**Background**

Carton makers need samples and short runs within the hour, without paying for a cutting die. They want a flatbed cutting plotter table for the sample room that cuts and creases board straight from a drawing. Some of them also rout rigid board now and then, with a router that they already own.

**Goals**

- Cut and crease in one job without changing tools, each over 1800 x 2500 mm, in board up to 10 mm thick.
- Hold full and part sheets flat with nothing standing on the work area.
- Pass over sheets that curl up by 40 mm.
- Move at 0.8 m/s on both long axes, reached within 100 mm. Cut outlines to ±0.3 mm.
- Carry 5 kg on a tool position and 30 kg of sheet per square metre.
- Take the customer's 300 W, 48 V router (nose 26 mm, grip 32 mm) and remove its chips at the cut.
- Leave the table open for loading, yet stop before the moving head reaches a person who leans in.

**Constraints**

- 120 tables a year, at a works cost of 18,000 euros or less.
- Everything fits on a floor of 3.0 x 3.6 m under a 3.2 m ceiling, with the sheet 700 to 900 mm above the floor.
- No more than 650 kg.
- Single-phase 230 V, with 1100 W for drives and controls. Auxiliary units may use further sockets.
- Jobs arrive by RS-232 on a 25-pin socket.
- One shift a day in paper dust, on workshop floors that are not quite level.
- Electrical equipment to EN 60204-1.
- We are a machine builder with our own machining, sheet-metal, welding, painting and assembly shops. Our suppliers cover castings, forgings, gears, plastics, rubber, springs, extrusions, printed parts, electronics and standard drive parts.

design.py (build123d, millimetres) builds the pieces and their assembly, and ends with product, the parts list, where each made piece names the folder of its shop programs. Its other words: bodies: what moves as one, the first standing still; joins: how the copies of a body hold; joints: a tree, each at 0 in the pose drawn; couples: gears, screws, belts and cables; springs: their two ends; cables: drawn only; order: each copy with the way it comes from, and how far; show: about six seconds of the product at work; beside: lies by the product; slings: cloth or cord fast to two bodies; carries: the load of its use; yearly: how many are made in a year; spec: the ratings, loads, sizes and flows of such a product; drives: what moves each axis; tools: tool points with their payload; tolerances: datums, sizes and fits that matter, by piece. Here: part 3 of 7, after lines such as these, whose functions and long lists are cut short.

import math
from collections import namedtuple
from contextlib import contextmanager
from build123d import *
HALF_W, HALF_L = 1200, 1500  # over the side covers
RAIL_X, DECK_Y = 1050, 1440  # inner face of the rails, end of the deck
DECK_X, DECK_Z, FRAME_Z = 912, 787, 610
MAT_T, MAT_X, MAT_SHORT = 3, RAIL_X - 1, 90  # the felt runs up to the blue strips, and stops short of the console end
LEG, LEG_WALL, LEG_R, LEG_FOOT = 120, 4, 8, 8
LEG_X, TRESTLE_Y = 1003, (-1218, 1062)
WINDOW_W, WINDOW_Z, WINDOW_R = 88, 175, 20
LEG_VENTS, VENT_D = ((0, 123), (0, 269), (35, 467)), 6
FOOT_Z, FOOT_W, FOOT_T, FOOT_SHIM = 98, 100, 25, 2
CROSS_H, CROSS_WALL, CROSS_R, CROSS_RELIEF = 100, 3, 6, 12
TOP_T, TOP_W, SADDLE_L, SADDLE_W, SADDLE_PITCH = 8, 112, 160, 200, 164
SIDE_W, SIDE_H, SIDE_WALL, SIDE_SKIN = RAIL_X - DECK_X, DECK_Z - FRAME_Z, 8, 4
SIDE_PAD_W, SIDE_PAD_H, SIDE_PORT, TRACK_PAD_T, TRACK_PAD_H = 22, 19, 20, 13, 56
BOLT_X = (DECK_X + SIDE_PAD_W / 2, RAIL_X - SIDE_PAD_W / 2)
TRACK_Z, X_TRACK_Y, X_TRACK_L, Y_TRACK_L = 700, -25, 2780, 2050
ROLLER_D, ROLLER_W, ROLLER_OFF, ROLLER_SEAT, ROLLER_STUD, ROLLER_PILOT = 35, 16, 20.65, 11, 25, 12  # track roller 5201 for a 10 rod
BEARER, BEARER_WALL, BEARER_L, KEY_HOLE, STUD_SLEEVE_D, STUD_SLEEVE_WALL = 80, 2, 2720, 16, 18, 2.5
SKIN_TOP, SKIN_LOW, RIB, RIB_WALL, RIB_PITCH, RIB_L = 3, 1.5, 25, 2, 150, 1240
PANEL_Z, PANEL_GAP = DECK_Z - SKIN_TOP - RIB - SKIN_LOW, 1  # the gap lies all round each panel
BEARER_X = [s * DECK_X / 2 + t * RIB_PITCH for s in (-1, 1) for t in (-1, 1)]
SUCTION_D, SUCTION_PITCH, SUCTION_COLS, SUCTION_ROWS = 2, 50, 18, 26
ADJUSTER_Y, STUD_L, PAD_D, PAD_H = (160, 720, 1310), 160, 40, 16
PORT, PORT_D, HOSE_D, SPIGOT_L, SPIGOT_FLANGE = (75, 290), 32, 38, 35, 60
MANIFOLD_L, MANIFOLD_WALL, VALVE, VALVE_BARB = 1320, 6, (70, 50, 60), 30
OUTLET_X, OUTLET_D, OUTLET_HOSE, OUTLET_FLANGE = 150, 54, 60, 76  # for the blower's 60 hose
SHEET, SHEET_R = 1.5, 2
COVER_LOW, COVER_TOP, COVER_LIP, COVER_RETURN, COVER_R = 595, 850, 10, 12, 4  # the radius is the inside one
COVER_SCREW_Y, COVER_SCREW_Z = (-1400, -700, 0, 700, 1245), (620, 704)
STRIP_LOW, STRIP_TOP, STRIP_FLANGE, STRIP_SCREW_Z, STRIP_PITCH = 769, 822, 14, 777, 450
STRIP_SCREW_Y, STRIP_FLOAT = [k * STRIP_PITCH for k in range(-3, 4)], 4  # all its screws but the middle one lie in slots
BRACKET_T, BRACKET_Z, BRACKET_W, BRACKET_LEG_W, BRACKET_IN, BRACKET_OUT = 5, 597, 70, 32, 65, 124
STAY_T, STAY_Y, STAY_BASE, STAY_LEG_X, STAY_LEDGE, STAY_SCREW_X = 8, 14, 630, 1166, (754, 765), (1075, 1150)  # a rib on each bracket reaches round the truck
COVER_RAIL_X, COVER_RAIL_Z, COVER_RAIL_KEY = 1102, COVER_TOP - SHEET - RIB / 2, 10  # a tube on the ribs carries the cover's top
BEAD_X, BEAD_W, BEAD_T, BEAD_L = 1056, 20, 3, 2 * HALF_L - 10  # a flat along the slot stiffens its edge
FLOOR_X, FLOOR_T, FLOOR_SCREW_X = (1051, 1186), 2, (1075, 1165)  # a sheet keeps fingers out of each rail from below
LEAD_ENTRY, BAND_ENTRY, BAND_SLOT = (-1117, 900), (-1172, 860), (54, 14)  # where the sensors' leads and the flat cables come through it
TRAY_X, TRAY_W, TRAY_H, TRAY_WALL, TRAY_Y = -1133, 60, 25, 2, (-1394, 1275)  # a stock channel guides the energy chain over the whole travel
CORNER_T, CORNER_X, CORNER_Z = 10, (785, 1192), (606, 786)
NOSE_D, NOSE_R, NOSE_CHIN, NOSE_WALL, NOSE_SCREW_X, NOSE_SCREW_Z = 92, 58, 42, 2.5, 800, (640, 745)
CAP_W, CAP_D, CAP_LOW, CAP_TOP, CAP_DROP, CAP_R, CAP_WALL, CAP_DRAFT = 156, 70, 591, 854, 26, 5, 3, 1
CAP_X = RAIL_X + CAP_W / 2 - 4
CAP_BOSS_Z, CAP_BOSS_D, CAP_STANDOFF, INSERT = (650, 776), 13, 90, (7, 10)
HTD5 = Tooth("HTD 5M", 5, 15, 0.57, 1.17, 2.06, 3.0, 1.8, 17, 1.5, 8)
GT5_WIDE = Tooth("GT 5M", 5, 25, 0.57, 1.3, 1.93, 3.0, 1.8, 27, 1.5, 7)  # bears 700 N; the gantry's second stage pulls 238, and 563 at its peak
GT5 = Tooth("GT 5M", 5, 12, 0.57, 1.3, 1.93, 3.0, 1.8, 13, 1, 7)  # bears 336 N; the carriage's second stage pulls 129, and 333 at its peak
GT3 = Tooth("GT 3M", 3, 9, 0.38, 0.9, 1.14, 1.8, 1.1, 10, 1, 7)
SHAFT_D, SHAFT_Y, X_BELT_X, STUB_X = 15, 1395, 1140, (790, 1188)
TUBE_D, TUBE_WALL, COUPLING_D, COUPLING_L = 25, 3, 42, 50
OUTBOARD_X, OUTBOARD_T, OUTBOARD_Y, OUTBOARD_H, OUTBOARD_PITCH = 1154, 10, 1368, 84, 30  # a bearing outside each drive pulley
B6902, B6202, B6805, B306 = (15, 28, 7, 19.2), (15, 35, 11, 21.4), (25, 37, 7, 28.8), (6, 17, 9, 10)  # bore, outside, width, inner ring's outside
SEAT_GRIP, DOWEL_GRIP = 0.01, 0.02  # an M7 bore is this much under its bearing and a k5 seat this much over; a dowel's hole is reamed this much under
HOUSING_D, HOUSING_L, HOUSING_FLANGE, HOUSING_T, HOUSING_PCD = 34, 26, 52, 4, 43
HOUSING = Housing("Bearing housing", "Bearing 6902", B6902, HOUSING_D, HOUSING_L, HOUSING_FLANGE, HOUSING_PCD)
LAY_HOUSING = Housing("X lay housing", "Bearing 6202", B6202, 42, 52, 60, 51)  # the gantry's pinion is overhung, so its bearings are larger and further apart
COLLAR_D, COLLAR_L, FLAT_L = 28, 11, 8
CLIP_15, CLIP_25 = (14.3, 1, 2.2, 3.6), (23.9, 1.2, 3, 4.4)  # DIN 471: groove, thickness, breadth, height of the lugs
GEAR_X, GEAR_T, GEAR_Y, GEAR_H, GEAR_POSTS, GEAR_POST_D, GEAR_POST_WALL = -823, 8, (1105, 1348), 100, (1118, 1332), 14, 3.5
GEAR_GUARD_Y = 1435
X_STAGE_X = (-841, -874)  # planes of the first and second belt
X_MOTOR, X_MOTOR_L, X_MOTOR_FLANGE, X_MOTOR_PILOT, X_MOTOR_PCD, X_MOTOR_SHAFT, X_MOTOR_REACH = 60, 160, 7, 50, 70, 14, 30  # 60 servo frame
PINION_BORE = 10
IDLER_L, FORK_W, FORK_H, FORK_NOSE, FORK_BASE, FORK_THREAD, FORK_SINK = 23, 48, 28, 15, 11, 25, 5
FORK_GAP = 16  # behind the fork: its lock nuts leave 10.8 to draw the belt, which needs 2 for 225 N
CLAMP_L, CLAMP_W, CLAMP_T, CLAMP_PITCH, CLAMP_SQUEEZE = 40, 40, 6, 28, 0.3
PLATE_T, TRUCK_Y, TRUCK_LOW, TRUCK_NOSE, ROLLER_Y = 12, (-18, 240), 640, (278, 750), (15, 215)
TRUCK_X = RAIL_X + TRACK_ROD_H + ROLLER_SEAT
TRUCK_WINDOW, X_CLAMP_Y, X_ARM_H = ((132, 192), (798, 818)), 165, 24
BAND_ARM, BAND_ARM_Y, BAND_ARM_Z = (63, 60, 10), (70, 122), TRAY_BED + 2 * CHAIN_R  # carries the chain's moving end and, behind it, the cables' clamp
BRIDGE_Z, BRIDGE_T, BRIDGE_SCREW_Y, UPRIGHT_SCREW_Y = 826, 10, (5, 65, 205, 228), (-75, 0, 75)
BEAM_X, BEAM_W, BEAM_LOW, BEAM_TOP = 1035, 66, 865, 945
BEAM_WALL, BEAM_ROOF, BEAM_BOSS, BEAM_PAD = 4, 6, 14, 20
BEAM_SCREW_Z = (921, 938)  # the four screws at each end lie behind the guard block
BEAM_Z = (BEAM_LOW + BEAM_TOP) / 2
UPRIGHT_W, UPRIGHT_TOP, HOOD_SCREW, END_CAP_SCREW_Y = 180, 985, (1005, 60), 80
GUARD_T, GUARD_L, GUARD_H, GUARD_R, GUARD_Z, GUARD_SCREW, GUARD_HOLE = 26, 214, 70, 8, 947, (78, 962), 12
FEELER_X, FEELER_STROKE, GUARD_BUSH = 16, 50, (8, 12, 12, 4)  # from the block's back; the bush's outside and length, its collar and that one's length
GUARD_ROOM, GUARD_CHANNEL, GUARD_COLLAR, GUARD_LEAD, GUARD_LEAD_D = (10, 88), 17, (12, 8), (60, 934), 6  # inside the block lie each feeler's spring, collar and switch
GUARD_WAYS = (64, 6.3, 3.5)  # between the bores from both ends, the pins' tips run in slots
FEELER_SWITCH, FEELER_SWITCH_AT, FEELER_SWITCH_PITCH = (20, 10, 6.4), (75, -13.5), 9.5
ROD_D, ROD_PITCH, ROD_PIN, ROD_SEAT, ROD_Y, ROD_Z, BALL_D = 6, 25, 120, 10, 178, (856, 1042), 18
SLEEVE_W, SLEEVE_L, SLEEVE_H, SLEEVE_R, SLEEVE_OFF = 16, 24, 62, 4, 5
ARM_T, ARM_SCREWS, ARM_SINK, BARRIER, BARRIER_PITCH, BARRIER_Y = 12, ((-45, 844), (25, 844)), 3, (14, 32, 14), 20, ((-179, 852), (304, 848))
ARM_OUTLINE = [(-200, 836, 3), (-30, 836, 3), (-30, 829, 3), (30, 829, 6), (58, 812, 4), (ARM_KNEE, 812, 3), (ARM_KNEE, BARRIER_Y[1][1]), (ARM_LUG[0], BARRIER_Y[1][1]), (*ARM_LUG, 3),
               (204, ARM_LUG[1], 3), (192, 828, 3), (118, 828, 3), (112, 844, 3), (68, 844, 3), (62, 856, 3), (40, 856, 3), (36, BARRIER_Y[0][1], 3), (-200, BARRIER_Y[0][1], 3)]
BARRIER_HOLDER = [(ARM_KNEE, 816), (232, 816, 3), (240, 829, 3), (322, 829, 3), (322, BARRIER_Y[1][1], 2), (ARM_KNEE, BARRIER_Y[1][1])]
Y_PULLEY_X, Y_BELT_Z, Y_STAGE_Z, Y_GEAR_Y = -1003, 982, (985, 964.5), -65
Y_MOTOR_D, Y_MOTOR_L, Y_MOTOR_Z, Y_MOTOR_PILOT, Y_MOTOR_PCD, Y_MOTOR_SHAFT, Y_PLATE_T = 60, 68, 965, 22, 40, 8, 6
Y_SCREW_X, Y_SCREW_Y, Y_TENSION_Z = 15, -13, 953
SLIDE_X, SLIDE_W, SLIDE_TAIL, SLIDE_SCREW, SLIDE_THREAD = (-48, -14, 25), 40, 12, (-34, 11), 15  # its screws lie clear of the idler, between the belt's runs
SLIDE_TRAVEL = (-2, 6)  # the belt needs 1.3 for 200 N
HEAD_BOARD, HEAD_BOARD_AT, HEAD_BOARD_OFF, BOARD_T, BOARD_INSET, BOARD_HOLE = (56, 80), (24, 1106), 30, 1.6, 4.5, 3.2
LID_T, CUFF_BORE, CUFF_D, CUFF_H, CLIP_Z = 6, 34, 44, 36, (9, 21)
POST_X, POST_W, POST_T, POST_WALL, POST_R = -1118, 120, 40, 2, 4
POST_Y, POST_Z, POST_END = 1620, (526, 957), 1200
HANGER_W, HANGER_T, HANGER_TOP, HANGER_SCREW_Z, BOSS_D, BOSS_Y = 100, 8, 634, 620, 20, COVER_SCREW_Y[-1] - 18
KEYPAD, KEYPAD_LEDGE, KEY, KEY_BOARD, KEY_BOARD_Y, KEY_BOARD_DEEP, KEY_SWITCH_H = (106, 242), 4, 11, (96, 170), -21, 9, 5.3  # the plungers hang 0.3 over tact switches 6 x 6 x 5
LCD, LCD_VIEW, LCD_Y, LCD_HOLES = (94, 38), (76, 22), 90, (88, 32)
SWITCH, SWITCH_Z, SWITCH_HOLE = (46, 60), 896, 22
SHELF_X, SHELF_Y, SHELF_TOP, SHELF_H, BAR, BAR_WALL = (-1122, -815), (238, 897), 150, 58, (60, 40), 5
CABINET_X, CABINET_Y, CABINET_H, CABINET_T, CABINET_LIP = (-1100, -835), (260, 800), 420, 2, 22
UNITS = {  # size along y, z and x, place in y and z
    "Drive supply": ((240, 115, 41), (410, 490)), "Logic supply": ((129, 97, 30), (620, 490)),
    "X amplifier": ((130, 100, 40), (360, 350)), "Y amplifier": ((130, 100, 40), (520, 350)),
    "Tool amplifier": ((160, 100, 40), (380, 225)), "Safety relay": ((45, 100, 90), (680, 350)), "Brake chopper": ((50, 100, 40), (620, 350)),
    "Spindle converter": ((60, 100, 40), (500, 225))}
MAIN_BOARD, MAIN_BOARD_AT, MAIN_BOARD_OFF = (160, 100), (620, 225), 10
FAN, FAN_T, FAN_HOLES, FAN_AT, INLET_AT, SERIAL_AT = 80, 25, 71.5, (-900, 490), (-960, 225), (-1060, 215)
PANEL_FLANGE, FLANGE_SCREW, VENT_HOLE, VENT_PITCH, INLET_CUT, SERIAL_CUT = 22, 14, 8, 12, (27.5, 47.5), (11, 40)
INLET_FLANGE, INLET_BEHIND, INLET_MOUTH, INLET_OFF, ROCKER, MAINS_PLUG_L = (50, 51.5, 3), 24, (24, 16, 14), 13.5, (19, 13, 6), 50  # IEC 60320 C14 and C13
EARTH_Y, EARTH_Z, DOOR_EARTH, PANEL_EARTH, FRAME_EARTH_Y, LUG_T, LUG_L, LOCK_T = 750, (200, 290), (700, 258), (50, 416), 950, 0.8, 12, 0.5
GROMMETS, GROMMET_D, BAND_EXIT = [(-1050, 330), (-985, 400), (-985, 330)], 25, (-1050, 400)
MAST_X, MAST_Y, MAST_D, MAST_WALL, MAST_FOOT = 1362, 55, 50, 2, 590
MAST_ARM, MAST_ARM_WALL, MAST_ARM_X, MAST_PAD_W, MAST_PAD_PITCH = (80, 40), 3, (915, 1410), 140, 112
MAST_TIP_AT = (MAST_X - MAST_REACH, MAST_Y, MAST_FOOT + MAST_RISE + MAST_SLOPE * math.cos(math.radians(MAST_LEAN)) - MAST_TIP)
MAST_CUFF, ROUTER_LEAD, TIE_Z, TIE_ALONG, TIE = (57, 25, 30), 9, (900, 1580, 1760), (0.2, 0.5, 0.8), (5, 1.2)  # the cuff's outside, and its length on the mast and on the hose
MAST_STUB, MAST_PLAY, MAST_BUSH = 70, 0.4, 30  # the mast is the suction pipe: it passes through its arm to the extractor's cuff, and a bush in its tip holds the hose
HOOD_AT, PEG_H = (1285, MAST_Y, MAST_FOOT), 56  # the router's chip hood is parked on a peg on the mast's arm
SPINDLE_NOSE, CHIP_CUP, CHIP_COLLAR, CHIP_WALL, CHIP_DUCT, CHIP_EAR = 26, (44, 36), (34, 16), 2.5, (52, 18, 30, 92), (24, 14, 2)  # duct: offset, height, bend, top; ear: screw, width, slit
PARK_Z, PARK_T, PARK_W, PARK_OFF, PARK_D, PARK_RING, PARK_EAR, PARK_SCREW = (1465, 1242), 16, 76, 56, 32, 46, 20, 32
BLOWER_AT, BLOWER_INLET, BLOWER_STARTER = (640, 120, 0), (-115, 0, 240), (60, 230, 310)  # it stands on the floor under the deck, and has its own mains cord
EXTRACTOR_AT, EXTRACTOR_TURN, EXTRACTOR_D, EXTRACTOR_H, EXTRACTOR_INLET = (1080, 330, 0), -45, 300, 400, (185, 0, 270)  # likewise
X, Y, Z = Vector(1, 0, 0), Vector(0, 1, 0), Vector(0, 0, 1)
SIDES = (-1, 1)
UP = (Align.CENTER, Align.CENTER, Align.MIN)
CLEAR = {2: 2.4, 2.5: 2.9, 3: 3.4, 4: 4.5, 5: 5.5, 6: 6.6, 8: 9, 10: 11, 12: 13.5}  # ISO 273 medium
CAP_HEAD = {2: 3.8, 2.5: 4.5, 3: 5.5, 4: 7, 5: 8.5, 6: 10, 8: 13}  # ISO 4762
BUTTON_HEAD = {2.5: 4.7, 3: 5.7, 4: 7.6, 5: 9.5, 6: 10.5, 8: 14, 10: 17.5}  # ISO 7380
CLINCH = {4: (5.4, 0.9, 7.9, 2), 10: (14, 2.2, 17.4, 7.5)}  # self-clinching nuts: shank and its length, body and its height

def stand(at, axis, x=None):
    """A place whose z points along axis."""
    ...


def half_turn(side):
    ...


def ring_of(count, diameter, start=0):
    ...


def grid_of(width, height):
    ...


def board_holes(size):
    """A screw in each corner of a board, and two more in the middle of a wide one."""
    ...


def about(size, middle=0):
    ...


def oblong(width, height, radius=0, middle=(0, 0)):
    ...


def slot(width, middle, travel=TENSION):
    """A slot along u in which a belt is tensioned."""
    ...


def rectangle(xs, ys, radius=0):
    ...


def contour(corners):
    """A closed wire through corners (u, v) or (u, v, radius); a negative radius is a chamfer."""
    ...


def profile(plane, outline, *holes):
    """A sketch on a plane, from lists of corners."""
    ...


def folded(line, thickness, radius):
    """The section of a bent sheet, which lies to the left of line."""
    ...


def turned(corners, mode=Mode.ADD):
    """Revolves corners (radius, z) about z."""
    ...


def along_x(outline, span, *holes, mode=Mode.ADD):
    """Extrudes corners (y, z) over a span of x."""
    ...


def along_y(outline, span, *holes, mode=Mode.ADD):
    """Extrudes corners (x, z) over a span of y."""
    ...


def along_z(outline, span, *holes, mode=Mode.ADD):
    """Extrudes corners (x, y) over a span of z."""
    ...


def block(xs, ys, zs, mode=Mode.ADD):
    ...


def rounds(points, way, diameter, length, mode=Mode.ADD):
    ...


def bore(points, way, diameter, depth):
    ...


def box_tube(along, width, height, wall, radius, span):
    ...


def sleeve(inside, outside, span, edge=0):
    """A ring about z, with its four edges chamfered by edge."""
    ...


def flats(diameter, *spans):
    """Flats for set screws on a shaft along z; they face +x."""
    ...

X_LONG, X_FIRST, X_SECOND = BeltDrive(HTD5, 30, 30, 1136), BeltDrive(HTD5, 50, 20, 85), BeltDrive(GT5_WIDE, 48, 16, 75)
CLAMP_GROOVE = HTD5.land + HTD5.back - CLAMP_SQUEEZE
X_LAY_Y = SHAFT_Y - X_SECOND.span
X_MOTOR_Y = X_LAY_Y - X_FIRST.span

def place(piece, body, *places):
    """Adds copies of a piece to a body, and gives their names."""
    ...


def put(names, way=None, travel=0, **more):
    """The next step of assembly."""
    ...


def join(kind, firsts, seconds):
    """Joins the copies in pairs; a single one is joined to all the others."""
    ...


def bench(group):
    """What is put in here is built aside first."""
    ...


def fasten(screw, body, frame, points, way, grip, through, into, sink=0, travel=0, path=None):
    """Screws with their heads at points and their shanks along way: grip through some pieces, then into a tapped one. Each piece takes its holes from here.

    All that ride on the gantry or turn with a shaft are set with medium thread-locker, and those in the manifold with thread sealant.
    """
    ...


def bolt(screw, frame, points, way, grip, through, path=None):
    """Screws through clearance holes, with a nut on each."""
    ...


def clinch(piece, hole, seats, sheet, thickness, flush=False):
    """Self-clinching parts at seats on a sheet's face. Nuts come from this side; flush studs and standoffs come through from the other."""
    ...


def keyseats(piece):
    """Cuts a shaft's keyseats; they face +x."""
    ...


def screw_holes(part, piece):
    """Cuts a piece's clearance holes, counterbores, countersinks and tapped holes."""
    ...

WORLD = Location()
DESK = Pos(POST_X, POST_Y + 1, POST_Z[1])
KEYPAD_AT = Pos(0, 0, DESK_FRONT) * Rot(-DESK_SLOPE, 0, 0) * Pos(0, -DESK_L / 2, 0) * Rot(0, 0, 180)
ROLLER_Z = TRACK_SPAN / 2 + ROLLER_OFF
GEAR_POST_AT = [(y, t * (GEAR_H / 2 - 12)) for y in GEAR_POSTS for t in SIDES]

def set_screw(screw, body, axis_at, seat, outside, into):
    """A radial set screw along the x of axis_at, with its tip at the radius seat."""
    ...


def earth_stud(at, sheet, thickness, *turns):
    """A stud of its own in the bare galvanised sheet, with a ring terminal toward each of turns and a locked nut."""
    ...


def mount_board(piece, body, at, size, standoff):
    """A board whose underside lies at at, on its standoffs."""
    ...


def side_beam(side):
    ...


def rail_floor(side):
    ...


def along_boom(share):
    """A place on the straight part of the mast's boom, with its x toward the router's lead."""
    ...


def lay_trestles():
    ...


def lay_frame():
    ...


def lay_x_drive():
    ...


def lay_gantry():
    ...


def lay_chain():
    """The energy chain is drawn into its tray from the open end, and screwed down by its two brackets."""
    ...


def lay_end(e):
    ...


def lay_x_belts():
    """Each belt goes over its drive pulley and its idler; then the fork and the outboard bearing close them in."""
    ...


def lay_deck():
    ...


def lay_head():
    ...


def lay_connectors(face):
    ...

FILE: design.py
def lay_cabinet():
    t, hole, (mid_x, mid_y, mid_z) = CABINET_T, CLINCH[4][0], (sum(CABINET_X) / 2, sum(CABINET_Y) / 2, SHELF_TOP + CABINET_H / 2)
    wall, feet = CABINET_X[1] - t, [(mid_x + x, mid_y + y) for x, y in grid_of(220, 440)[:2] + grid_of(60, 440)[2:]]
    latches = [(mid_y + k * 230, mid_z + s * (CABINET_H / 2 - FLANGE_SCREW)) for k in (-1, 0, 1) for s in SIDES]
    with bench("shelf") as shelf:
        sheet = put(place("Cabinet shelf", "frame", Pos(SHELF_X[0], SHELF_Y[0], SHELF_TOP)))
        clinch("Clinch nut M4", hole, [stand((x, y, SHELF_TOP - t), -Z) for x, y in feet], sheet, t)
    put(shelf, Z, 70)
    fasten("ISO7380 M5x8", "frame", WORLD, [(-LEG_X + s * 15, y, SHELF_TOP) for s in SIDES for y in (SHELF_Y[0] + 14, SHELF_Y[1] - 45)], -Z, t, ["Cabinet shelf"], "Cabinet bar")
    with bench("cabinet") as cabinet:
        chassis = put(place("Cabinet chassis", "frame", Pos(CABINET_X[0], CABINET_Y[0], SHELF_TOP)))
        clinch("Clinch nut M4", hole, [stand((CABINET_X[0] + t, y, z), X) for y, z in latches], chassis, t)
        at = stand((wall, *MAIN_BOARD_AT), -X, -Y)
        clinch("Clinch standoff", 4.2, [at * Pos(x, y, 0) for x, y in board_holes(MAIN_BOARD)], chassis, t, flush=True)
        for z, turns in zip(EARTH_Z, ([-90], [90, -90])):  # the inlet's earth has the first to itself
            earth_stud(stand((wall, EARTH_Y, z), -X), chassis, t, *turns)
        for face, e in zip(CABINET_Y, SIDES):
            earth_stud(stand((wall, face - e * PANEL_EARTH[0], PANEL_EARTH[1]), -X), chassis, t, 90 - 90 * e)
        mount_board("Controller board", "frame", at * Pos(0, 0, MAIN_BOARD_OFF), MAIN_BOARD, None)
        for unit, (size, at) in UNITS.items():
            seat = stand((wall, *at), -X)
            put(place(unit, "frame", seat), -X, 300)
            fasten("ISO7380 M4x6", "frame", seat, [(x, y, -t) for x, y in grid_of(size[0] - 25, size[1] - 25)[::3]], Z, t, ["Cabinet chassis"], unit)
        for piece, face, e in zip(("Plain panel", "Connector panel"), CABINET_Y, SIDES):
            spots = [(face - e * FLANGE_SCREW, mid_z + k * 180) for k in (-1, 0, 1)]
            with bench(piece.lower()) as unit:
                panel = put(place(piece, "frame", Pos(mid_x, face, mid_z) * half_turn(e)))
                clinch("Clinch nut M4", hole, [stand((wall - t, y, z), -X) for y, z in spots], panel, t)
                earth_stud(stand((wall - PANEL_EARTH[0], face - e * t, PANEL_EARTH[1]), Y * -e), panel, t, 0)
                if e > 0:
                    lay_connectors(face)
                    join("snap", put(place("Grommet", "frame", *[stand((x, face, z), Y) for x, z in GROMMETS]), Y, 15), panel)
                    join("snap", put(place("Slot grommet", "frame", stand((BAND_EXIT[0], face, BAND_EXIT[1]), Y)), Y, 15), panel)
            put(unit, Y * e, 40)
            fasten("ISO7380 M4x6", "frame", WORLD, [(CABINET_X[1], y, z) for y, z in spots], -X, t, ["Cabinet chassis"], None)
    put(cabinet, -X, 400)
    fasten("ISO7380 M4x6", "frame", WORLD, [(x, y, SHELF_TOP + t) for x, y in feet], -Z, t, ["Cabinet chassis"], None)
    with bench("door") as door:
        sheet = put(place("Cabinet door", "frame", Pos(CABINET_X[0], mid_y, mid_z)))
        earth_stud(stand((CABINET_X[0], *DOOR_EARTH), X), sheet, SHEET, 0)
    put(door, -X, 200)
    fasten("ISO7380 M4x6", "frame", WORLD, [(CABINET_X[0] - SHEET, y, z) for y, z in latches], X, SHEET, ["Cabinet door"], None)
    at = Pos(-LEG_X, FRAME_EARTH_Y, SHELF_TOP - t)
    put(place("Serrated washer", "frame", at), Z, 10)  # it bites into a patch that is masked from the coat
    put(place("Ring terminal", "frame", at * Pos(0, 0, LOCK_T) * Rot(0, 0, -90)), Z, 10)
    fasten("ISO7380 M4x6", "frame", at, [(0, 0, LOCK_T + LUG_T)], -Z, LOCK_T + LUG_T, (), "Cabinet bar")
    plug = place("Mains plug", "frame", stand((INLET_AT[0], CABINET_Y[1], INLET_AT[1] - INLET_OFF), Y))
    join("press", put(plug, Y, 25), ["Mains inlet-1"])  # held by its contacts, and pulled out by hand


def lay_caps():
    for s in SIDES:
        for e in SIDES:
            x = s * CAP_X
            with bench(f"cap {s} {e}") as cap:
                shell = put(place("Corner cap", "frame", Pos(x, e * HALF_L, CAP_LOW) * half_turn(e)))
                inserts = put(place("Insert M6", "frame", *[stand((x, e * (DECK_Y + CORNER_T + CAP_STANDOFF), z), Y * -e) for z in CAP_BOSS_Z]), Y * -e, 50)
                join("press", inserts, shell)  # knurled, and melted in
                put(place("Standoff M6x90", "frame", *[stand((x, e * (DECK_Y + CORNER_T + CAP_STANDOFF), z), Y * -e) for z in CAP_BOSS_Z]), Y * -e, 50)
            put(cap, Y * e, 130)
            fasten("ISO4762 M6x20", "frame", WORLD, [(x, e * DECK_Y, z) for z in CAP_BOSS_Z], Y * e, CORNER_T, ["Corner plate"], "Standoff M6x90",
                   path=[[0, -e * 22, 0], [s * 63, 0, 0], [0, 0, 300]])


def lay_console():
    top, pad = POST_Z[0] + POST_T, DESK * KEYPAD_AT
    normal = Plane(pad).z_dir
    with bench("console") as console:  # MIG welded, ground flush
        arm = put(place("Console arm", "frame", Pos(POST_X, POST_Y - POST_T / 2, POST_Z[0] + POST_T / 2)))
        join("weld", put(place("Console column", "frame", Pos(POST_X, POST_Y - POST_T / 2, POST_Z[0] + POST_T / 2)), Z, 60), arm)
        join("weld", put(place("Console hanger", "frame", Pos(POST_X, DECK_Y + CORNER_T, top)), Z, 20), arm)
        join("weld", put(place("Console boss", "frame", Pos(POST_X, BOSS_Y, top)), Z, 20), arm)
        join("press", put(place("Console plug", "frame", stand((POST_X, POST_END, POST_Z[0] + POST_T / 2), -Y)), -Y, 20), arm)
        at = stand((POST_X, POST_Y - POST_T, SWITCH_Z), -Y)
        put(place("Stop switch", "frame", at) + place("Stop button", "frame", at), -Y, 40)
        points = [(0, t * (SWITCH[1] / 2 - 5), 3) for t in SIDES]
        bolt("ISO7380 M3x8", at, points, -Z, 3 + POST_WALL, ["Stop switch", "Console column"], [[0, 8, 0], [25, 0, 0], [0, 0, 100]])
        housing = put(place("Console housing", "frame", DESK), Z, 40)
        fasten("TAPPING 3.5x9.5", "frame", WORLD, [(POST_X + s * 40, POST_Y - POST_T, POST_Z[1] - 13) for s in SIDES], Y, POST_WALL, ["Console column"], "Console housing")
        for piece, y, holes in (("Keypad board", KEY_BOARD_Y, board_holes(KEY_BOARD)), ("Display", LCD_Y, grid_of(*LCD_HOLES))):
            at = pad * Pos(0, y, -KEY_BOARD_DEEP - BOARD_T)
            put(place(piece, "frame", at), normal, 30)
            fasten("TAPPING 2.2x9.5", "frame", at, [(u, v, BOARD_T) for u, v in holes], -Z, BOARD_T, [piece], "Console housing")
        put(place("Key mat", "frame", pad * Pos(0, 0, -SHEET)), normal, 20)
        join("glue", put(place("Keypad plate", "frame", pad * Pos(0, 0, -SHEET)), normal, 20), housing)  # on double-sided tape, and peeled off to reach the boards
    put(console, path=[[0, 0, -12], [0, 40, 0], [-400, 0, 0]])
    fasten("ISO4762 M6x16", "frame", WORLD, [(POST_X + s * 35, DECK_Y, HANGER_SCREW_Z) for s in SIDES], Y, CORNER_T, ["Corner plate"], "Console hanger")
    fasten("ISO4762 M8x20", "frame", WORLD, [(POST_X, BOSS_Y, BRACKET_Z + BRACKET_T)], -Z, BRACKET_T, ["Cover bracket"], "Console boss", path=[[0, 0, 22], [0, -60, 0], [-150, 0, 0]])


def lay_mast():
    with bench("mast") as mast:  # MIG welded
        arm = put(place("Mast arm", "frame", Pos(MAST_X, MAST_Y, MAST_FOOT - MAST_ARM[1] / 2)))
        join("weld", put(place("Mast pad", "frame", Pos(DECK_X, MAST_Y, MAST_FOOT)), Z, 20), arm)
        tube = put(place("Mast", "frame", Pos(MAST_X, MAST_Y, MAST_FOOT)), Z, MAST_STUB + 10)
        join("weld", tube, arm)
        peg = put(place("Hood peg", "frame", Pos(*HOOD_AT)), Z, 20)
        join("weld", peg, arm)
        for x, s in zip(MAST_ARM_X, SIDES):
            join("press", put(place("Arm plug", "frame", stand((x, MAST_Y, MAST_FOOT - MAST_ARM[1] / 2), X * s)), X * s, 20), arm)
        join("press", put(place("Mast bush", "frame", Pos(*MAST_TIP_AT)), -Z, 40), tube)
        foot = Pos(MAST_X, MAST_Y, MAST_FOOT - MAST_STUB)
        cuff = put(place("Mast cuff", "frame", foot), -Z, 40)
        join("press", cuff, tube)
        join("clamp", put(place("Mast clip", "frame", foot * Pos(0, 0, CLIP_Z[0])), -Z, 60), cuff)
    put(mast, path=[[0, 0, -20], [600, 0, 0]])
    fasten("ISO4762 M8x40", "frame", WORLD, [(x, MAST_Y + t * MAST_PAD_PITCH / 2, MAST_FOOT) for x in BOLT_X for t in SIDES], Z, FRAME_Z - MAST_FOOT, ["Mast pad"], side_beam(1))
    for z, turn in zip(PARK_Z, (180, -90)):
        at = Pos(MAST_X, MAST_Y, z) * Rot(0, 0, turn)
        out = Plane(at).x_dir
        halves = put(place("Holder strap", "frame", at), -out, 40) + put(place("Tool holder", "frame", at), out, 40)
        fasten("ISO4762 M4x30", "frame", at, [(PARK_EAR, t * PARK_SCREW, PARK_T / 2) for t in SIDES], -X, PARK_EAR + 1, ["Tool holder"], "Holder strap", travel=70)
        join("clamp", halves, tube)
    # To rout, the router goes to the head with its holder, whose two screws fit the seat under a spindle block's nose; 46 of the lift bring its bit to the felt.
    at = Pos(MAST_X - PARK_OFF, MAST_Y, PARK_Z[0] + PARK_T)
    put(place("Router spindle", "frame", at) + place("Spindle grip", "frame", at), Z, 150)
    set_screw("ISO4026 M6x8", "frame", at * Pos(0, 0, -PARK_T / 2) * half_turn(-1), PARK_D / 2 - 0.03, PARK_RING / 2, "Tool holder")
    ties = [Pos(MAST_X, MAST_Y, z) for z in TIE_Z] + [along_boom(share) for share in TIE_ALONG]
    join("clamp", put(place("Cable tie", "frame", *ties), in_place="tied"), tube)
    # The chip hood then goes from its peg onto the router's nose, and the hose's cuff from the oscillator's lid onto the hood's spigot, which has the same size.
    at = Pos(*HOOD_AT) * Rot(0, 0, 90)
    join("clamp", put(place("Chip hood", "frame", at), Z, PEG_H + 10), peg)
    bolt("ISO4762 M4x20", at, [(-CHIP_EAR[0], CHIP_EAR[1] / 2, CHIP_CUP[1] + CHIP_COLLAR[1] / 2)], -Y, CHIP_EAR[1], ["Chip hood"])
    hose = put(place("Suction hose", "frame", WORLD), in_place="threaded")
    join("press", ["Mast bush-1", "Hose cuff-1"], hose)


def lay_blowers():
    put(place("Vacuum blower", "frame", Pos(*BLOWER_AT)), X, 1200)
    put(place("Dust extractor", "frame", Pos(*EXTRACTOR_AT) * Rot(0, 0, EXTRACTOR_TURN)), X, 800)


def lay_covers():
    for s, cover in zip(SIDES, ("Console side cover", "Wall side cover")):
        with bench(cover.lower()) as unit:  # stitch welded
            sheet = put(place(cover, "frame", Pos(s * HALF_W, 0, COVER_LOW)))
            join("weld", put(place("Cover bead", "frame", Pos(s * (BEAD_X + BEAD_W / 2), 0, COVER_TOP)), Z, 20), sheet)
        put(unit, path=[[s * 30, 0, 0]] + ([[0, 0, 12], [-140, 0, 0]] if s < 0 else [[0, 0, 300]]))  # the wall side's lifts out past the mast
        fasten("ISO7380 M10x16", "frame", WORLD, [(s * HALF_W, y, z) for y in COVER_SCREW_Y for z in COVER_SCREW_Z], X * -s, SHEET, [cover], None)


lay_trestles()
lay_frame()
lay_x_drive()
lay_end(1)
lay_deck()
lay_gantry()
lay_chain()
lay_end(-1)
lay_x_belts()
lay_head()
lay_cabinet()
lay_caps()
lay_console()
lay_mast()
lay_covers()
lay_blowers()


# ---------------------------------------------------------------- pieces: trestles
def make_leg():
    with BuildPart() as part:
        box_tube(along_z, LEG, LEG, LEG_WALL, LEG_R, (LEG_FOOT, FRAME_Z - TOP_T))
        along_x(rectangle(about(WINDOW_W), (-WINDOW_Z, WINDOW_Z), WINDOW_R), (-LEG, 0), mode=Mode.SUBTRACT)  # a spanner reaches the foot
        bore([(-x, -LEG, z) for x, z in LEG_VENTS], Y, VENT_D, 2 * LEG)
        screw_holes(part, "Leg")
    return part.part


def make_cross_member():
    with BuildPart() as part:
        box_tube(along_x, CROSS_H, CROSS_H, CROSS_WALL, CROSS_R, about(2 * LEG_X - LEG))
        bore([(x, 0, 0) for x in BEARER_X], Z, CROSS_RELIEF, CROSS_H)  # the tips of the bearers' screws stand free in them
    return part.part


def make_trestle_top():
    end = LEG_X + LEG / 2
    quarter = [(end - SADDLE_L, -TOP_W / 2, 10), (end - SADDLE_L, -SADDLE_W / 2, 6), (end, -SADDLE_W / 2, 6)]
    half = quarter + [(x, -y, r) for x, y, r in quarter[::-1]]
    with BuildPart() as part:
        along_z(half + [(-x, -y, r) for x, y, r in half], (0, TOP_T))
        screw_holes(part, "Trestle top")
    return part.part


def make_foot_block():
    with BuildPart() as part:
        Box(FOOT_W, LEG - 2 * (LEG_WALL + FOOT_SHIM), FOOT_T)
        screw_holes(part, "Foot block")
    return part.part


def make_cabinet_bar():
    with BuildPart() as part:
        box_tube(along_y, *BAR, BAR_WALL, 2 * BAR_WALL, (SHELF_Y[0] + 4 - TRESTLE_Y[1] + LEG / 2, 0))
        screw_holes(part, "Cabinet bar")
    return part.part


# ---------------------------------------------------------------- pieces: side beams and covers
def side_beam_section(side):
    """Outline and hollow of the extrusion, with screw pads in its corners and behind the track."""
    track_low, track_top = about(TRACK_PAD_H, TRACK_Z - FRAME_Z)
    port, top = SIDE_H - SIDE_PORT, SIDE_H - SIDE_SKIN
    wall = [(SIDE_PAD_W, SIDE_SKIN), (SIDE_PAD_W, SIDE_PAD_H), (SIDE_WALL, SIDE_PAD_H), (SIDE_WALL, port), (SIDE_PORT, port), (SIDE_PORT, top)]
    pad = [(SIDE_WALL, track_low), (TRACK_PAD_T, track_low), (TRACK_PAD_T, track_top), (SIDE_WALL, track_top)]
    hollow = wall[:3] + pad + wall[3:] + [(SIDE_W - x, z) for x, z in wall[::-1]]
    return rectangle((0, -side * SIDE_W), (0, SIDE_H), 1), [(-side * x, z, 2) for x, z in hollow]


def make_side_beam(side):
    outline, hollow = side_beam_section(side)
    with BuildPart() as part:
        along_y(outline, about(2 * DECK_Y), hollow)
        bore([(0, SHAFT_Y, TRACK_Z - FRAME_Z)], X * -side, HOUSING_D, SIDE_W)
        screw_holes(part, side_beam(side))
    return part.part


def make_wall_side_beam():
    return make_side_beam(1)


def make_console_side_beam():
    return make_side_beam(-1)


def make_blue_strip():
    height = STRIP_TOP - STRIP_LOW
    with BuildPart() as part:
        along_y(folded([(STRIP_FLANGE, height), (0, height), (0, 0)], SHEET, SHEET_R), about(2 * HALF_L))
        for s in SIDES:
            block((-1, SHEET + 1), (s * (DECK_Y - 2), s * HALF_L), (0, DECK_Z - STRIP_LOW), Mode.SUBTRACT)  # clears the corner plate
        screw_holes(part, "Blue strip")
        for y in filter(None, STRIP_SCREW_Y):
            along_x(slot(CLEAR[4], (y, STRIP_SCREW_Z - STRIP_LOW), STRIP_FLOAT), (0, SHEET), mode=Mode.SUBTRACT)
    return part.part


def make_cover_bracket():
    reach = HALF_W - SHEET - RAIL_X
    taper = [(BRACKET_W + 15, BRACKET_W / 2), (reach - 20, BRACKET_LEG_W / 2), (reach, BRACKET_LEG_W / 2), (reach, BRACKET_W / 2)]
    with BuildPart() as part:
        along_y(folded([(0, BRACKET_IN), (0, 0), (reach, 0), (reach, BRACKET_OUT)], BRACKET_T, BRACKET_T), about(BRACKET_W))
        for s in SIDES:
            along_z([(x, s * y) for x, y in taper], (0, BRACKET_OUT), mode=Mode.SUBTRACT)
        screw_holes(part, "Cover bracket")
    return part.part


def make_cover_rib():
    wall, top, seat = HALF_W - SHEET, COVER_TOP - SHEET, BRACKET_Z + BRACKET_T
    leg, shoulder, arm, inner = wall - BRACKET_T - 0.5, BRACKET_Z + BRACKET_OUT + 4, top - RIB + SHEET, RAIL_X + 2 * BRACKET_T + 1
    outline = [(inner, seat), (leg, seat, -7), (leg, shoulder), (wall - 0.5, shoulder + 5), (wall - 0.5, top, COVER_R + 1), (COVER_RAIL_X + RIB, top), (COVER_RAIL_X + RIB, arm),
               (STAY_LEG_X, arm, 3), (STAY_LEG_X, STAY_LEDGE[1], 3), (COVER_RAIL_X + 1, STAY_LEDGE[1], 1), (COVER_RAIL_X + 1, STAY_LEDGE[0], 1), (STAY_LEG_X, STAY_LEDGE[0], 3),
               (STAY_LEG_X, STAY_BASE, 8), (inner, STAY_BASE, 3)]
    with BuildPart() as part:
        along_y([(x - RAIL_X, z - seat, *radius) for x, z, *radius in outline], about(STAY_T))
        screw_holes(part, "Cover rib")
    return part.part


def make_cover_rail():
    with BuildPart() as part:
        box_tube(along_y, RIB, RIB, RIB_WALL, 0, about(BEAD_L))
        bore([(0, y + STAY_Y, 0) for y in COVER_SCREW_Y], -X, COVER_RAIL_KEY, RIB)
        screw_holes(part, "Cover rail")
    return part.part


def make_cover_bead():
    with BuildPart() as part:
        block(about(BEAD_W), about(BEAD_L), (0, BEAD_T))
    return part.part


def make_cable_tray():
    length = (0, TRAY_Y[1] - TRAY_Y[0])
    with BuildPart() as part:
        block(about(TRAY_W), length, (0, TRAY_H))
        block(about(TRAY_W - 2 * TRAY_WALL), length, (TRAY_WALL, TRAY_H), Mode.SUBTRACT)
        screw_holes(part, "Cable tray")
    return part.part


def make_rail_floor(side):
    (inner, outer), back = [x - RAIL_X for x in FLOOR_X], LEG_X + LEG / 2 + 2 - RAIL_X
    notches = [(x, y + s * (LEG / 2 + 2), r) for y in TRESTLE_Y for x, s, r in ((inner, -1, 2), (back, -1, 5), (back, 1, 5), (inner, 1, 2))]
    outline = [(outer, DECK_Y, 2), (outer, -DECK_Y, 2), (inner, -DECK_Y, 2), *notches, (inner, DECK_Y, 2)]
    with BuildPart() as part:
        along_z([(side * x, y, r) for x, y, r in outline], (0, FLOOR_T))
        if side < 0:
            bore([(LEAD_ENTRY[0] + RAIL_X, LEAD_ENTRY[1], 0)], Z, GROMMET_D, FLOOR_T)
            along_z(oblong(*BAND_SLOT[::-1], BAND_SLOT[1] / 2, (BAND_ENTRY[0] + RAIL_X, BAND_ENTRY[1])), (0, FLOOR_T), mode=Mode.SUBTRACT)
            bore([(POST_X + RAIL_X, BOSS_Y, 0)], Z, BOSS_D + 4, FLOOR_T)
        screw_holes(part, rail_floor(side))
    return part.part


def make_wall_side_floor():
    return make_rail_floor(1)


def make_console_side_floor():
    return make_rail_floor(-1)


def make_side_cover(side, piece):
    height, width = COVER_TOP - COVER_LOW, HALF_W - RAIL_X
    line = [(-COVER_RETURN, 0), (0, 0), (0, height), (-width, height), (-width, height - COVER_LIP)]
    with BuildPart() as part:
        along_y([(side * x, z, r) for x, z, r in folded(line, SHEET, COVER_R)], about(2 * HALF_L))
        screw_holes(part, piece)
    return part.part


def make_wall_side_cover():
    return make_side_cover(1, "Wall side cover")


def make_console_side_cover():
    return make_side_cover(-1, "Console side cover")


def make_corner_plate():
    with BuildPart() as part:
        along_y(rectangle([x - RAIL_X for x in CORNER_X], [z - TRACK_Z for z in CORNER_Z], 3), about(CORNER_T))
        screw_holes(part, "Corner plate")
    return part.part


def end_cover_section():
    """Outline and hollow of the rounded nose; its lip lies over the corner plates."""
    top, w, back = DECK_Z + MAT_T - FRAME_Z, NOSE_WALL, CORNER_T + NOSE_WALL
    skew = w * math.tan(math.pi / 8)
    outline = [(0, top - MAT_T, 0.5), (CORNER_T, top - MAT_T), (CORNER_T, 0, 1), (NOSE_D - NOSE_CHIN, 0, 8), (NOSE_D, NOSE_CHIN, 12), (NOSE_D, top, NOSE_R), (0, top, 0.5)]
    hollow = [(back, w, 1), (NOSE_D - NOSE_CHIN - skew, w, 8 - w), (NOSE_D - w, NOSE_CHIN + skew, 12 - w), (NOSE_D - w, top - w, NOSE_R - w), (back, top - w, 1)]
    for z in NOSE_SCREW_Z[::-1]:  # screw pads
        low, high = about(14, z - FRAME_Z)
        hollow += [(back, high, 2), (back + 7, high, 2), (back + 7, low, 2), (back, low, 2)]
    return outline, hollow


def make_end_cover():
    outline, hollow = end_cover_section()
    with BuildPart() as part:
        along_x(outline, about(2 * CAP_X - CAP_W - 1), hollow)
        screw_holes(part, "End cover")
    return part.part


def cap_form(inset):
    """The cap's outside, or its inside a wall further in; it draws along +y."""
    height, slope = CAP_TOP - CAP_LOW, math.atan(CAP_DROP / CAP_D)
    depth, draft = CAP_D - inset, math.tan(math.radians(CAP_DRAFT))
    with BuildPart(mode=Mode.PRIVATE) as form:
        loft([profile(Plane.XZ.offset(-y), rectangle(about(CAP_W - 2 * (inset + y * draft)), (inset + y * draft, height - inset / math.cos(slope) - y * math.tan(slope))))
              for y in (0, depth)], ruled=True)
        fillet([edge for edge in form.edges() if edge.center().Y > 1], CAP_R - inset)
    return form.part


def make_corner_cap():
    seat = DECK_Y + CORNER_T + CAP_STANDOFF - HALF_L
    with BuildPart() as part:
        add(cap_form(0))
        add(cap_form(CAP_WALL), mode=Mode.SUBTRACT)
        with Locations(*[stand((0, seat, z - CAP_LOW), Y) for z in CAP_BOSS_Z]):  # bosses for the inserts
            Cone(CAP_BOSS_D / 2, CAP_BOSS_D / 2 + 0.5, CAP_D - CAP_WALL - seat + 1, align=UP)
            Cylinder(INSERT[0] / 2, INSERT[1] + 0.5, align=UP, mode=Mode.SUBTRACT)
            Cone(INSERT[0] / 2 - 0.2, INSERT[0] / 2 - 0.6, CAP_D - CAP_WALL - seat, align=UP, mode=Mode.SUBTRACT)
        fillet([edge for edge in part.edges().filter_by(GeomType.CIRCLE) if edge.is_closed and abs(edge.center().Y - CAP_D + CAP_WALL) < 0.01], 1)
    return part.part


# ---------------------------------------------------------------- pieces: vacuum deck
def make_deck_bearer():
    with BuildPart() as part:
        box_tube(along_y, BEARER, BEARER, BEARER_WALL, 2 * BEARER_WALL, about(BEARER_L))
        bore([(0, y, 0) for y in (0, *TRESTLE_Y)], Z, KEY_HOLE, BEARER)
        bore([(0, s * y, -BEARER) for s in SIDES for y in ADJUSTER_Y], Z, STUD_SLEEVE_D + 0.2, 2 * BEARER)
        screw_holes(part, "Deck bearer")
    return part.part


def make_stud_sleeve():
    with BuildPart() as part:
        sleeve(STUD_SLEEVE_D - 2 * STUD_SLEEVE_WALL, STUD_SLEEVE_D, (0, BEARER))
    return part.part


def make_deck_pad():
    with BuildPart() as part:
        turned([(0, 0), (PAD_D / 4, 0, -0.5), (PAD_D / 4, PAD_H - 5, 1), (PAD_D / 2, PAD_H - 5, -0.5), (PAD_D / 2, PAD_H, -0.5), (0, PAD_H)])
        screw_holes(part, "Deck pad")
    return part.part


def panel_outline():
    return oblong(DECK_X - 2 * PANEL_GAP, DECK_Y - 2 * PANEL_GAP, 0, (0, DECK_Y / 2))


def make_lower_skin():
    with BuildPart() as part:
        along_z(panel_outline(), (0, SKIN_LOW))
        bore([(*PORT, 0)], Z, PORT_D, SKIN_LOW)
    return part.part


def suction_holes():
    return [((i - (SUCTION_COLS - 1) / 2) * SUCTION_PITCH, (j + 1) * SUCTION_PITCH) for j in range(SUCTION_ROWS) for i in range(SUCTION_COLS)]


def make_upper_skin():
    holes = [Wire.make_circle(SUCTION_D / 2, Plane((x, y, 0))) for x, y in suction_holes()]
    with BuildPart() as part:
        extrude(Face(contour(panel_outline()), holes), SKIN_TOP, dir=Z)
    return part.part


def make_core_tube(along, length):
    with BuildPart() as part:
        box_tube(along, RIB, RIB, RIB_WALL, 0, about(length))
    return part.part


def make_edge_tube():
    return make_core_tube(along_y, DECK_Y - 2 * PANEL_GAP)


def make_end_tube():
    return make_core_tube(along_x, DECK_X - 2 * (PANEL_GAP + RIB))


def make_rib_tube():
    return make_core_tube(along_y, RIB_L)


def hose_spigot(way, hose, flange):
    with BuildPart() as part:
        turned([(way / 2, 0, -0.5), (flange / 2, 0), (flange / 2, 3, -0.5), (hose / 2, 3, 1), (hose / 2, SPIGOT_L, -1), (way / 2, SPIGOT_L, -0.5)])
    return part.part


def make_spigot():
    return hose_spigot(PORT_D, HOSE_D, SPIGOT_FLANGE)


def make_outlet_spigot():
    return hose_spigot(OUTLET_D, OUTLET_HOSE, OUTLET_FLANGE)


def make_manifold():
    with BuildPart() as part:
        box_tube(along_x, BEARER, BEARER, MANIFOLD_WALL, 0, about(MANIFOLD_L))
        for s in SIDES:
            bore([(t * DECK_X / 2 + s * PORT[0], 0, 0) for t in SIDES], Y * s, PORT_D, BEARER)
        bore([(OUTLET_X, 0, 0)], -Z, OUTLET_D, BEARER)
        screw_holes(part, "Manifold")
    return part.part


def make_felt():
    with BuildPart() as part:
        block(about(2 * MAT_X), (-DECK_Y, DECK_Y - MAT_SHORT), (0, MAT_T))
    return part.part


# ---------------------------------------------------------------- pieces: shafts and gear stages
def flanged_housing(kind):
    r, seat, width, low, top = kind.d / 2 - 0.02, (kind.size[1] - SEAT_GRIP) / 2, kind.size[2], -kind.length, HOUSING_T
    with BuildPart() as part:
        turned([(seat, low, -0.5), (r, low, -0.5), (r, 0), (kind.flange / 2, 0, -0.3), (kind.flange / 2, top, -0.3), (seat, top, -0.5),
                (seat, top - width), (seat - 2, top - width), (seat - 2, low + width), (seat, low + width)])
        screw_holes(part, kind.name)
    return part.part


def make_bearing_housing():
    return flanged_housing(HOUSING)


def make_x_lay_housing():
    return flanged_housing(LAY_HOUSING)


def set_screw_flat(diameter, *places):
    flats(diameter, *[about(FLAT_L, z) for z in places])


def hub_screw(tooth):
    """From the middle of a pulley's teeth to its set screw."""
    return tooth.face / 2 + tooth.flange + tooth.hub / 2


def stub_seat():
    """The length of the stub shaft between the outer faces of its bearings; each is pressed on from its own end."""
    return DECK_X - HOUSING_T - STUB_X[0], RAIL_X + HOUSING_T - STUB_X[0]


def make_stub_shaft():
    length, (low, high), r, seat = STUB_X[1] - STUB_X[0], stub_seat(), SHAFT_D / 2, (SHAFT_D + SEAT_GRIP) / 2
    with BuildPart() as part:
        turned([(0, 0), (r, 0, -1), (r, low), (seat, low), (seat, high), (r, high), (r, length, -1), (0, length)])
        set_screw_flat(SHAFT_D, low - (COLLAR_L + 1) / 2, high + (COLLAR_L + 1) / 2)
        keyseats("Stub shaft")
    return part.part


def make_cross_tube():
    with BuildPart() as part:
        rounds([(0.5 - STUB_X[0], 0, 0)], X, TUBE_D, 2 * STUB_X[0] - 1)
        bore([(-STUB_X[0], 0, 0)], X, TUBE_D - 2 * TUBE_WALL, 2 * STUB_X[0])
    return part.part


def housed_shaft(piece, steps, behind=HOUSING_L, size=B6902):
    """A shaft for a pair of bearings: a head behind its k5 seat, a DIN 471 groove before it, then steps (diameter, up to z)."""
    r, seat, head, groove = SHAFT_D / 2, (SHAFT_D + SEAT_GRIP) / 2, size[3] / 2 - 0.1, CLIP_15[0] / 2
    corners = [(0, -behind - 3), (head, -behind - 3, -0.5), (head, -behind), (seat, -behind),
               (seat, HOUSING_T), (groove, HOUSING_T), (groove, HOUSING_T + CLIP_15[1] + 0.1), (r, HOUSING_T + CLIP_15[1] + 0.1)]
    for (diameter, z), (after, _) in zip(steps, steps[1:] + [(0, 0)]):
        corners += [(diameter / 2, z, -0.5), (after / 2, z)]
    with BuildPart() as part:
        turned(corners)
        keyseats(piece)
    return part.part


def hub_end(tooth):
    """From the middle of a pulley's teeth to the end of its hub."""
    return hub_screw(tooth) + tooth.hub / 2


def make_x_lay_shaft():
    steps = [(d, GEAR_X - x + hub_end(tooth)) for d, x, tooth in zip((SHAFT_D, PINION_BORE), X_STAGE_X, (HTD5, GT5_WIDE))]
    return housed_shaft("X lay shaft", steps, LAY_HOUSING.length, LAY_HOUSING.size)


def y_shaft_seat():
    """Its bearings lie in the beam's floor and roof."""
    return BEAM_LOW - HOUSING_T - BEAM_TOP, HOUSING_T


def make_y_drive_shaft():
    return housed_shaft("Y drive shaft", [(SHAFT_D, Y_BELT_Z + hub_end(HTD5) - BEAM_TOP)], -y_shaft_seat()[0])

def make_y_lay_shaft():
    seat = BEAM_TOP + Y_PLATE_T
    return housed_shaft("Y lay shaft", [(SHAFT_D, Y_STAGE_Z[1] - GT5.face / 2 - GT5.flange - seat), (PINION_BORE, Y_STAGE_Z[0] + hub_end(GT3) - seat)])


def make_x_gear_plate():
    """The motor slides on it to tension the first belt, and it slides on its posts to tension the second."""
    motor = [slot(CLEAR[5], (X_MOTOR_Y + y, z)) for y, z in ring_of(4, X_MOTOR_PCD, 45)] + [slot(X_MOTOR_PILOT + 1, (X_MOTOR_Y, 0))]
    with BuildPart() as part:
        along_x(rectangle(GEAR_Y, about(GEAR_H), 8), (0, GEAR_T), *motor, *[slot(CLEAR[6], at) for at in GEAR_POST_AT])
        bore([(0, X_LAY_Y, 0)], X, LAY_HOUSING.d, GEAR_T)
        screw_holes(part, "X gear plate")
    return part.part


def make_x_gear_guard():
    with BuildPart() as part:
        along_x(folded([(GEAR_GUARD_Y - GEAR_Y[0], 0), (0, 0), (0, GEAR_H)], SHEET, SHEET_R), (1 - DECK_X - GEAR_X, GEAR_T + 4))
        screw_holes(part, "X gear guard")
    return part.part


def make_gear_post():
    length = GEAR_X + DECK_X
    with BuildPart() as part:
        turned([(GEAR_POST_D / 2 - GEAR_POST_WALL, 0), (GEAR_POST_D / 2, 0, -0.5), (GEAR_POST_D / 2, length, -0.5), (GEAR_POST_D / 2 - GEAR_POST_WALL, length)])
    return part.part


def make_idler_fork():
    back = FORK_GAP - DECK_Y - SHAFT_Y + X_LONG.span
    with BuildPart() as part:
        block(about(FORK_W), (back, FORK_NOSE), about(FORK_H))
        along_z(rectangle(about(IDLER_L), (back + FORK_BASE, 2 * FORK_NOSE), 4.5), about(FORK_H), mode=Mode.SUBTRACT)
        bore([(0, 0, 0)], X, CLEAR[8], FORK_W)
        bore([(FORK_W / 2, 0, 0)], -X, BUTTON_HEAD[8] + 1, FORK_SINK)
        screw_holes(part, "Idler fork")
    return part.part


def make_outboard_plate():
    (front, back), (low, top) = (OUTBOARD_Y - SHAFT_Y, DECK_Y - SHAFT_Y), about(OUTBOARD_H)
    with BuildPart() as part:
        along_x([(front, low, 10), (back, low), (back, top), (front, top, 10)], about(OUTBOARD_T))
        bore([(-OUTBOARD_T, 0, 0)], X, SHAFT_D + 3, 2 * OUTBOARD_T)
        screw_holes(part, "Outboard plate")
    return part.part


def make_y_lay_plate():
    half = HOUSING_FLANGE / 2
    with BuildPart() as part:
        along_z(rectangle((-half, half), (-half - 2, Y_SCREW_Y - Y_GEAR_Y + 9), 6), (0, Y_PLATE_T),
                *[slot(CLEAR[5], (s * Y_SCREW_X, Y_SCREW_Y - Y_GEAR_Y)) for s in SIDES])
        bore([(0, 0, 0)], Z, HOUSING_D, Y_PLATE_T)
        screw_holes(part, "Y lay plate")
    return part.part


def make_y_motor_bracket():
    foot, seat = about(16, Y_SCREW_Y - Y_GEAR_Y), Y_MOTOR_Z - BEAM_TOP
    with BuildPart() as part:
        along_z(rectangle(about(Y_MOTOR_PCD + 8), (-Y_MOTOR_PCD / 2 - 4, foot[1]), 4), (0, seat + Y_PLATE_T),
                *[slot(CLEAR[5], (s * Y_SCREW_X, Y_SCREW_Y - Y_GEAR_Y)) for s in SIDES])
        block(about(Y_MOTOR_D), (-Y_MOTOR_D, foot[0]), (0, seat), Mode.SUBTRACT)
        bore([(0, 0, seat)], Z, Y_MOTOR_PILOT, Y_PLATE_T)
        screw_holes(part, "Y motor bracket")
    return part.part


def make_idler_slide():
    top, travel = Y_BELT_Z - IDLER_L / 2 - BEAM_TOP, SLIDE_TRAVEL[1] - SLIDE_TRAVEL[0]
    with BuildPart() as part:
        along_z(rectangle(SLIDE_X[::2], about(SLIDE_W), 4), (0, top))
        block(SLIDE_X[:2], about(SLIDE_W), (SLIDE_TAIL, top), Mode.SUBTRACT)
        for s in SIDES:  # slots to tension the belt
            for width, low in ((CLEAR[5], 0), (CAP_HEAD[5] + 0.5, SLIDE_TAIL / 2)):
                along_z(slot(width, (SLIDE_SCREW[0] - sum(SLIDE_TRAVEL) / 2, s * SLIDE_SCREW[1]), travel), (low, top), mode=Mode.SUBTRACT)
        screw_holes(part, "Idler slide")
    return part.part


# ---------------------------------------------------------------- pieces: gantry
def beam_section():
    """Outline and hollow of the extrusion, with a screw boss in each upper corner and a pad behind the track."""
    y, z, boss = BEAM_W / 2, (BEAM_TOP - BEAM_LOW) / 2, BEAM_SCREW_Z[0] - BEAM_BOSS / 2 - BEAM_Z
    wall, pad, roof = y - BEAM_WALL, -BEAM_PAD / 2, z - BEAM_ROOF
    hollow = [(wall, -roof), (wall, pad), (y - BEAM_BOSS, pad), (y - BEAM_BOSS, roof), (BEAM_BOSS - y, roof), (BEAM_BOSS - y, boss), (-wall, boss), (-wall, -roof)]
    return oblong(2 * y, 2 * z, 2), [(u, v, 2) for u, v in hollow]


def make_beam():
    outline, hollow = beam_section()
    with BuildPart() as part:
        along_x(outline, about(2 * BEAM_X), hollow)
        bore([(Y_PULLEY_X, 0, BEAM_TOP - BEAM_Z)], -Z, HOUSING_D, BEAM_TOP - BEAM_LOW)
        screw_holes(part, "Beam")
    return part.part


def make_truck_plate():
    low, top, nose = TRUCK_LOW - TRACK_Z, BRIDGE_Z - TRACK_Z, TRUCK_NOSE[1] - TRACK_Z
    outline = [(TRUCK_Y[0], low, 10), (TRUCK_Y[1], low, 10), (TRUCK_Y[1], nose, 6), (TRUCK_NOSE[0], nose, 4), (TRUCK_NOSE[0], nose + 36, 4),
               (TRUCK_Y[1], nose + 36, 6), (TRUCK_Y[1], top), (TRUCK_Y[0], top)]
    with BuildPart() as part:
        along_x(outline, about(PLATE_T), rectangle(TRUCK_WINDOW[0], [z - TRACK_Z for z in TRUCK_WINDOW[1]], 4))
        bore([(-PLATE_T, y, s * ROLLER_Z) for y in ROLLER_Y for s in SIDES], X, ROLLER_PILOT, 2 * PLATE_T)
        screw_holes(part, "Truck plate")
    return part.part


def make_x_belt_arm():
    with BuildPart() as part:
        block((TRUCK_X + PLATE_T - X_BELT_X, CLAMP_W / 2), about(CLAMP_L), (0, X_ARM_H))
        block(about(HTD5.width + 1), about(CLAMP_L), (0, CLAMP_GROOVE), Mode.SUBTRACT)
        screw_holes(part, "X belt arm")
    return part.part


def make_cable_arm():
    with BuildPart() as part:
        block((-BAND_ARM[0], 0), about(BAND_ARM[1]), (-BAND_ARM[2], 0))
        screw_holes(part, "Cable arm")
    return part.part


def make_bridge():
    reach, half = TRUCK_X + PLATE_T - BEAM_X, UPRIGHT_W / 2
    with BuildPart() as part:
        along_z([(0, -half), (PLATE_T + 8, -half, 4), (reach, TRUCK_Y[0], 8), (reach, TRUCK_Y[1], 3), (reach - 2 * PLATE_T, TRUCK_Y[1], 3),
                 (reach - 2 * PLATE_T, half + 40, 20), (0, half)], about(BRIDGE_T))
        screw_holes(part, "Bridge")
    return part.part


def make_upright():
    with BuildPart() as part:
        block((0, PLATE_T), about(UPRIGHT_W), (0, UPRIGHT_TOP - BRIDGE_Z - BRIDGE_T))
        bore([(0, s * GUARD_LEAD[0], GUARD_LEAD[1] - BRIDGE_Z - BRIDGE_T) for s in SIDES], X, GUARD_LEAD_D, PLATE_T)  # for the feelers' leads
        screw_holes(part, "Upright")
    return part.part


def make_stepped_bar(piece, outline):
    with BuildPart() as part:
        along_x([(y, z - BRIDGE_Z, *radius) for y, z, *radius in outline], about(ARM_T))
        screw_holes(part, piece)
    return part.part


def make_sensor_arm():
    return make_stepped_bar("Sensor arm", ARM_OUTLINE)


def make_barrier_holder():
    return make_stepped_bar("Barrier holder", BARRIER_HOLDER)


def guard_rooms(side):
    """The pockets in the block's back, each with the x of its floor: one for a feeler's switch and lead, and a deeper one for its spring and collar."""
    (near, far), half, r = GUARD_ROOM, GUARD_CHANNEL / 2, 3.1
    low, lead = -half - FEELER_SWITCH[1] - 1, GUARD_LEAD[0] - 8
    shallow = [(near, half, r), (far, half, r), (far, low, r), (lead, low, r), (lead, -half, 0), (near, -half, r)]
    rooms = ((shallow, FEELER_SWITCH[2] / 2), (rectangle(GUARD_ROOM, (-half, half), r), GUARD_COLLAR[0] / 2 + 0.5))
    return [([(side * y, z, radius) for y, z, radius in outline], floor) for outline, floor in rooms]


def guard_ways():
    """The slots in the block's back, and the x of their floor."""
    length, width, floor = GUARD_WAYS
    return [oblong(length, width, 2.6, (0, k * ROD_PITCH)) for k in (-1, 0, 1)], floor


def make_guard_block():
    (seat, depth), (ways, way_floor) = GUARD_BUSH[:2], guard_ways()
    with BuildPart() as part:
        along_y(oblong(GUARD_T, GUARD_H, GUARD_R, (GUARD_T / 2 - FEELER_X, 0)), about(GUARD_L))
        for s in SIDES:
            mouths = [Vector(0, s * GUARD_L / 2, k * ROD_PITCH) for k in (-1, 0, 1)]
            bore(mouths, Y * -s, ROD_D + 0.1, GUARD_L / 2 - GUARD_WAYS[0] / 2 + ROD_D)
            bore(mouths, Y * -s, seat, depth)
            with Locations(*[stand(mouth - Y * (s * depth), Y * -s) for mouth in mouths]):
                Cone(seat / 2, 0, 0.3 * seat, align=UP, mode=Mode.SUBTRACT)
            for outline, floor in guard_rooms(s):
                along_x(outline, (-FEELER_X, floor), mode=Mode.SUBTRACT)
        for outline in ways:
            along_x(outline, (-FEELER_X, way_floor), mode=Mode.SUBTRACT)
        bore([(-GUARD_T, 0, Y_TENSION_Z - GUARD_Z)], X, GUARD_HOLE, 2 * GUARD_T)  # a key reaches the belt tensioner
        screw_holes(part, "Guard block")
    return part.part


def make_guard_sleeve():
    back = -SLEEVE_L / 2 - SLEEVE_OFF
    with BuildPart() as part:
        along_z(oblong(SLEEVE_W, SLEEVE_L, SLEEVE_R, (0, -SLEEVE_OFF)), about(SLEEVE_H))
        bore([(0, 0, -SLEEVE_H)], Z, ROD_D + 0.1, 2 * SLEEVE_H)
        bore([(0, back, k * ROD_PITCH) for k in (-1, 0, 1)], Y, ROD_D - DOWEL_GRIP, ROD_SEAT)
        screw_holes(part, "Guard sleeve")
    return part.part


def make_guard_rod():
    length = ROD_Z[1] - ROD_Z[0]
    with BuildPart() as part:
        turned([(0, 0), (ROD_D / 2, 0, -0.5), (ROD_D / 2, length, -0.5), (0, length)])
    return part.part


def make_coil_spring(spring):
    with BuildPart() as part:
        sleeve(spring.outer - 2 * spring.wire, spring.outer, (0, spring.fitted))
    return part.part
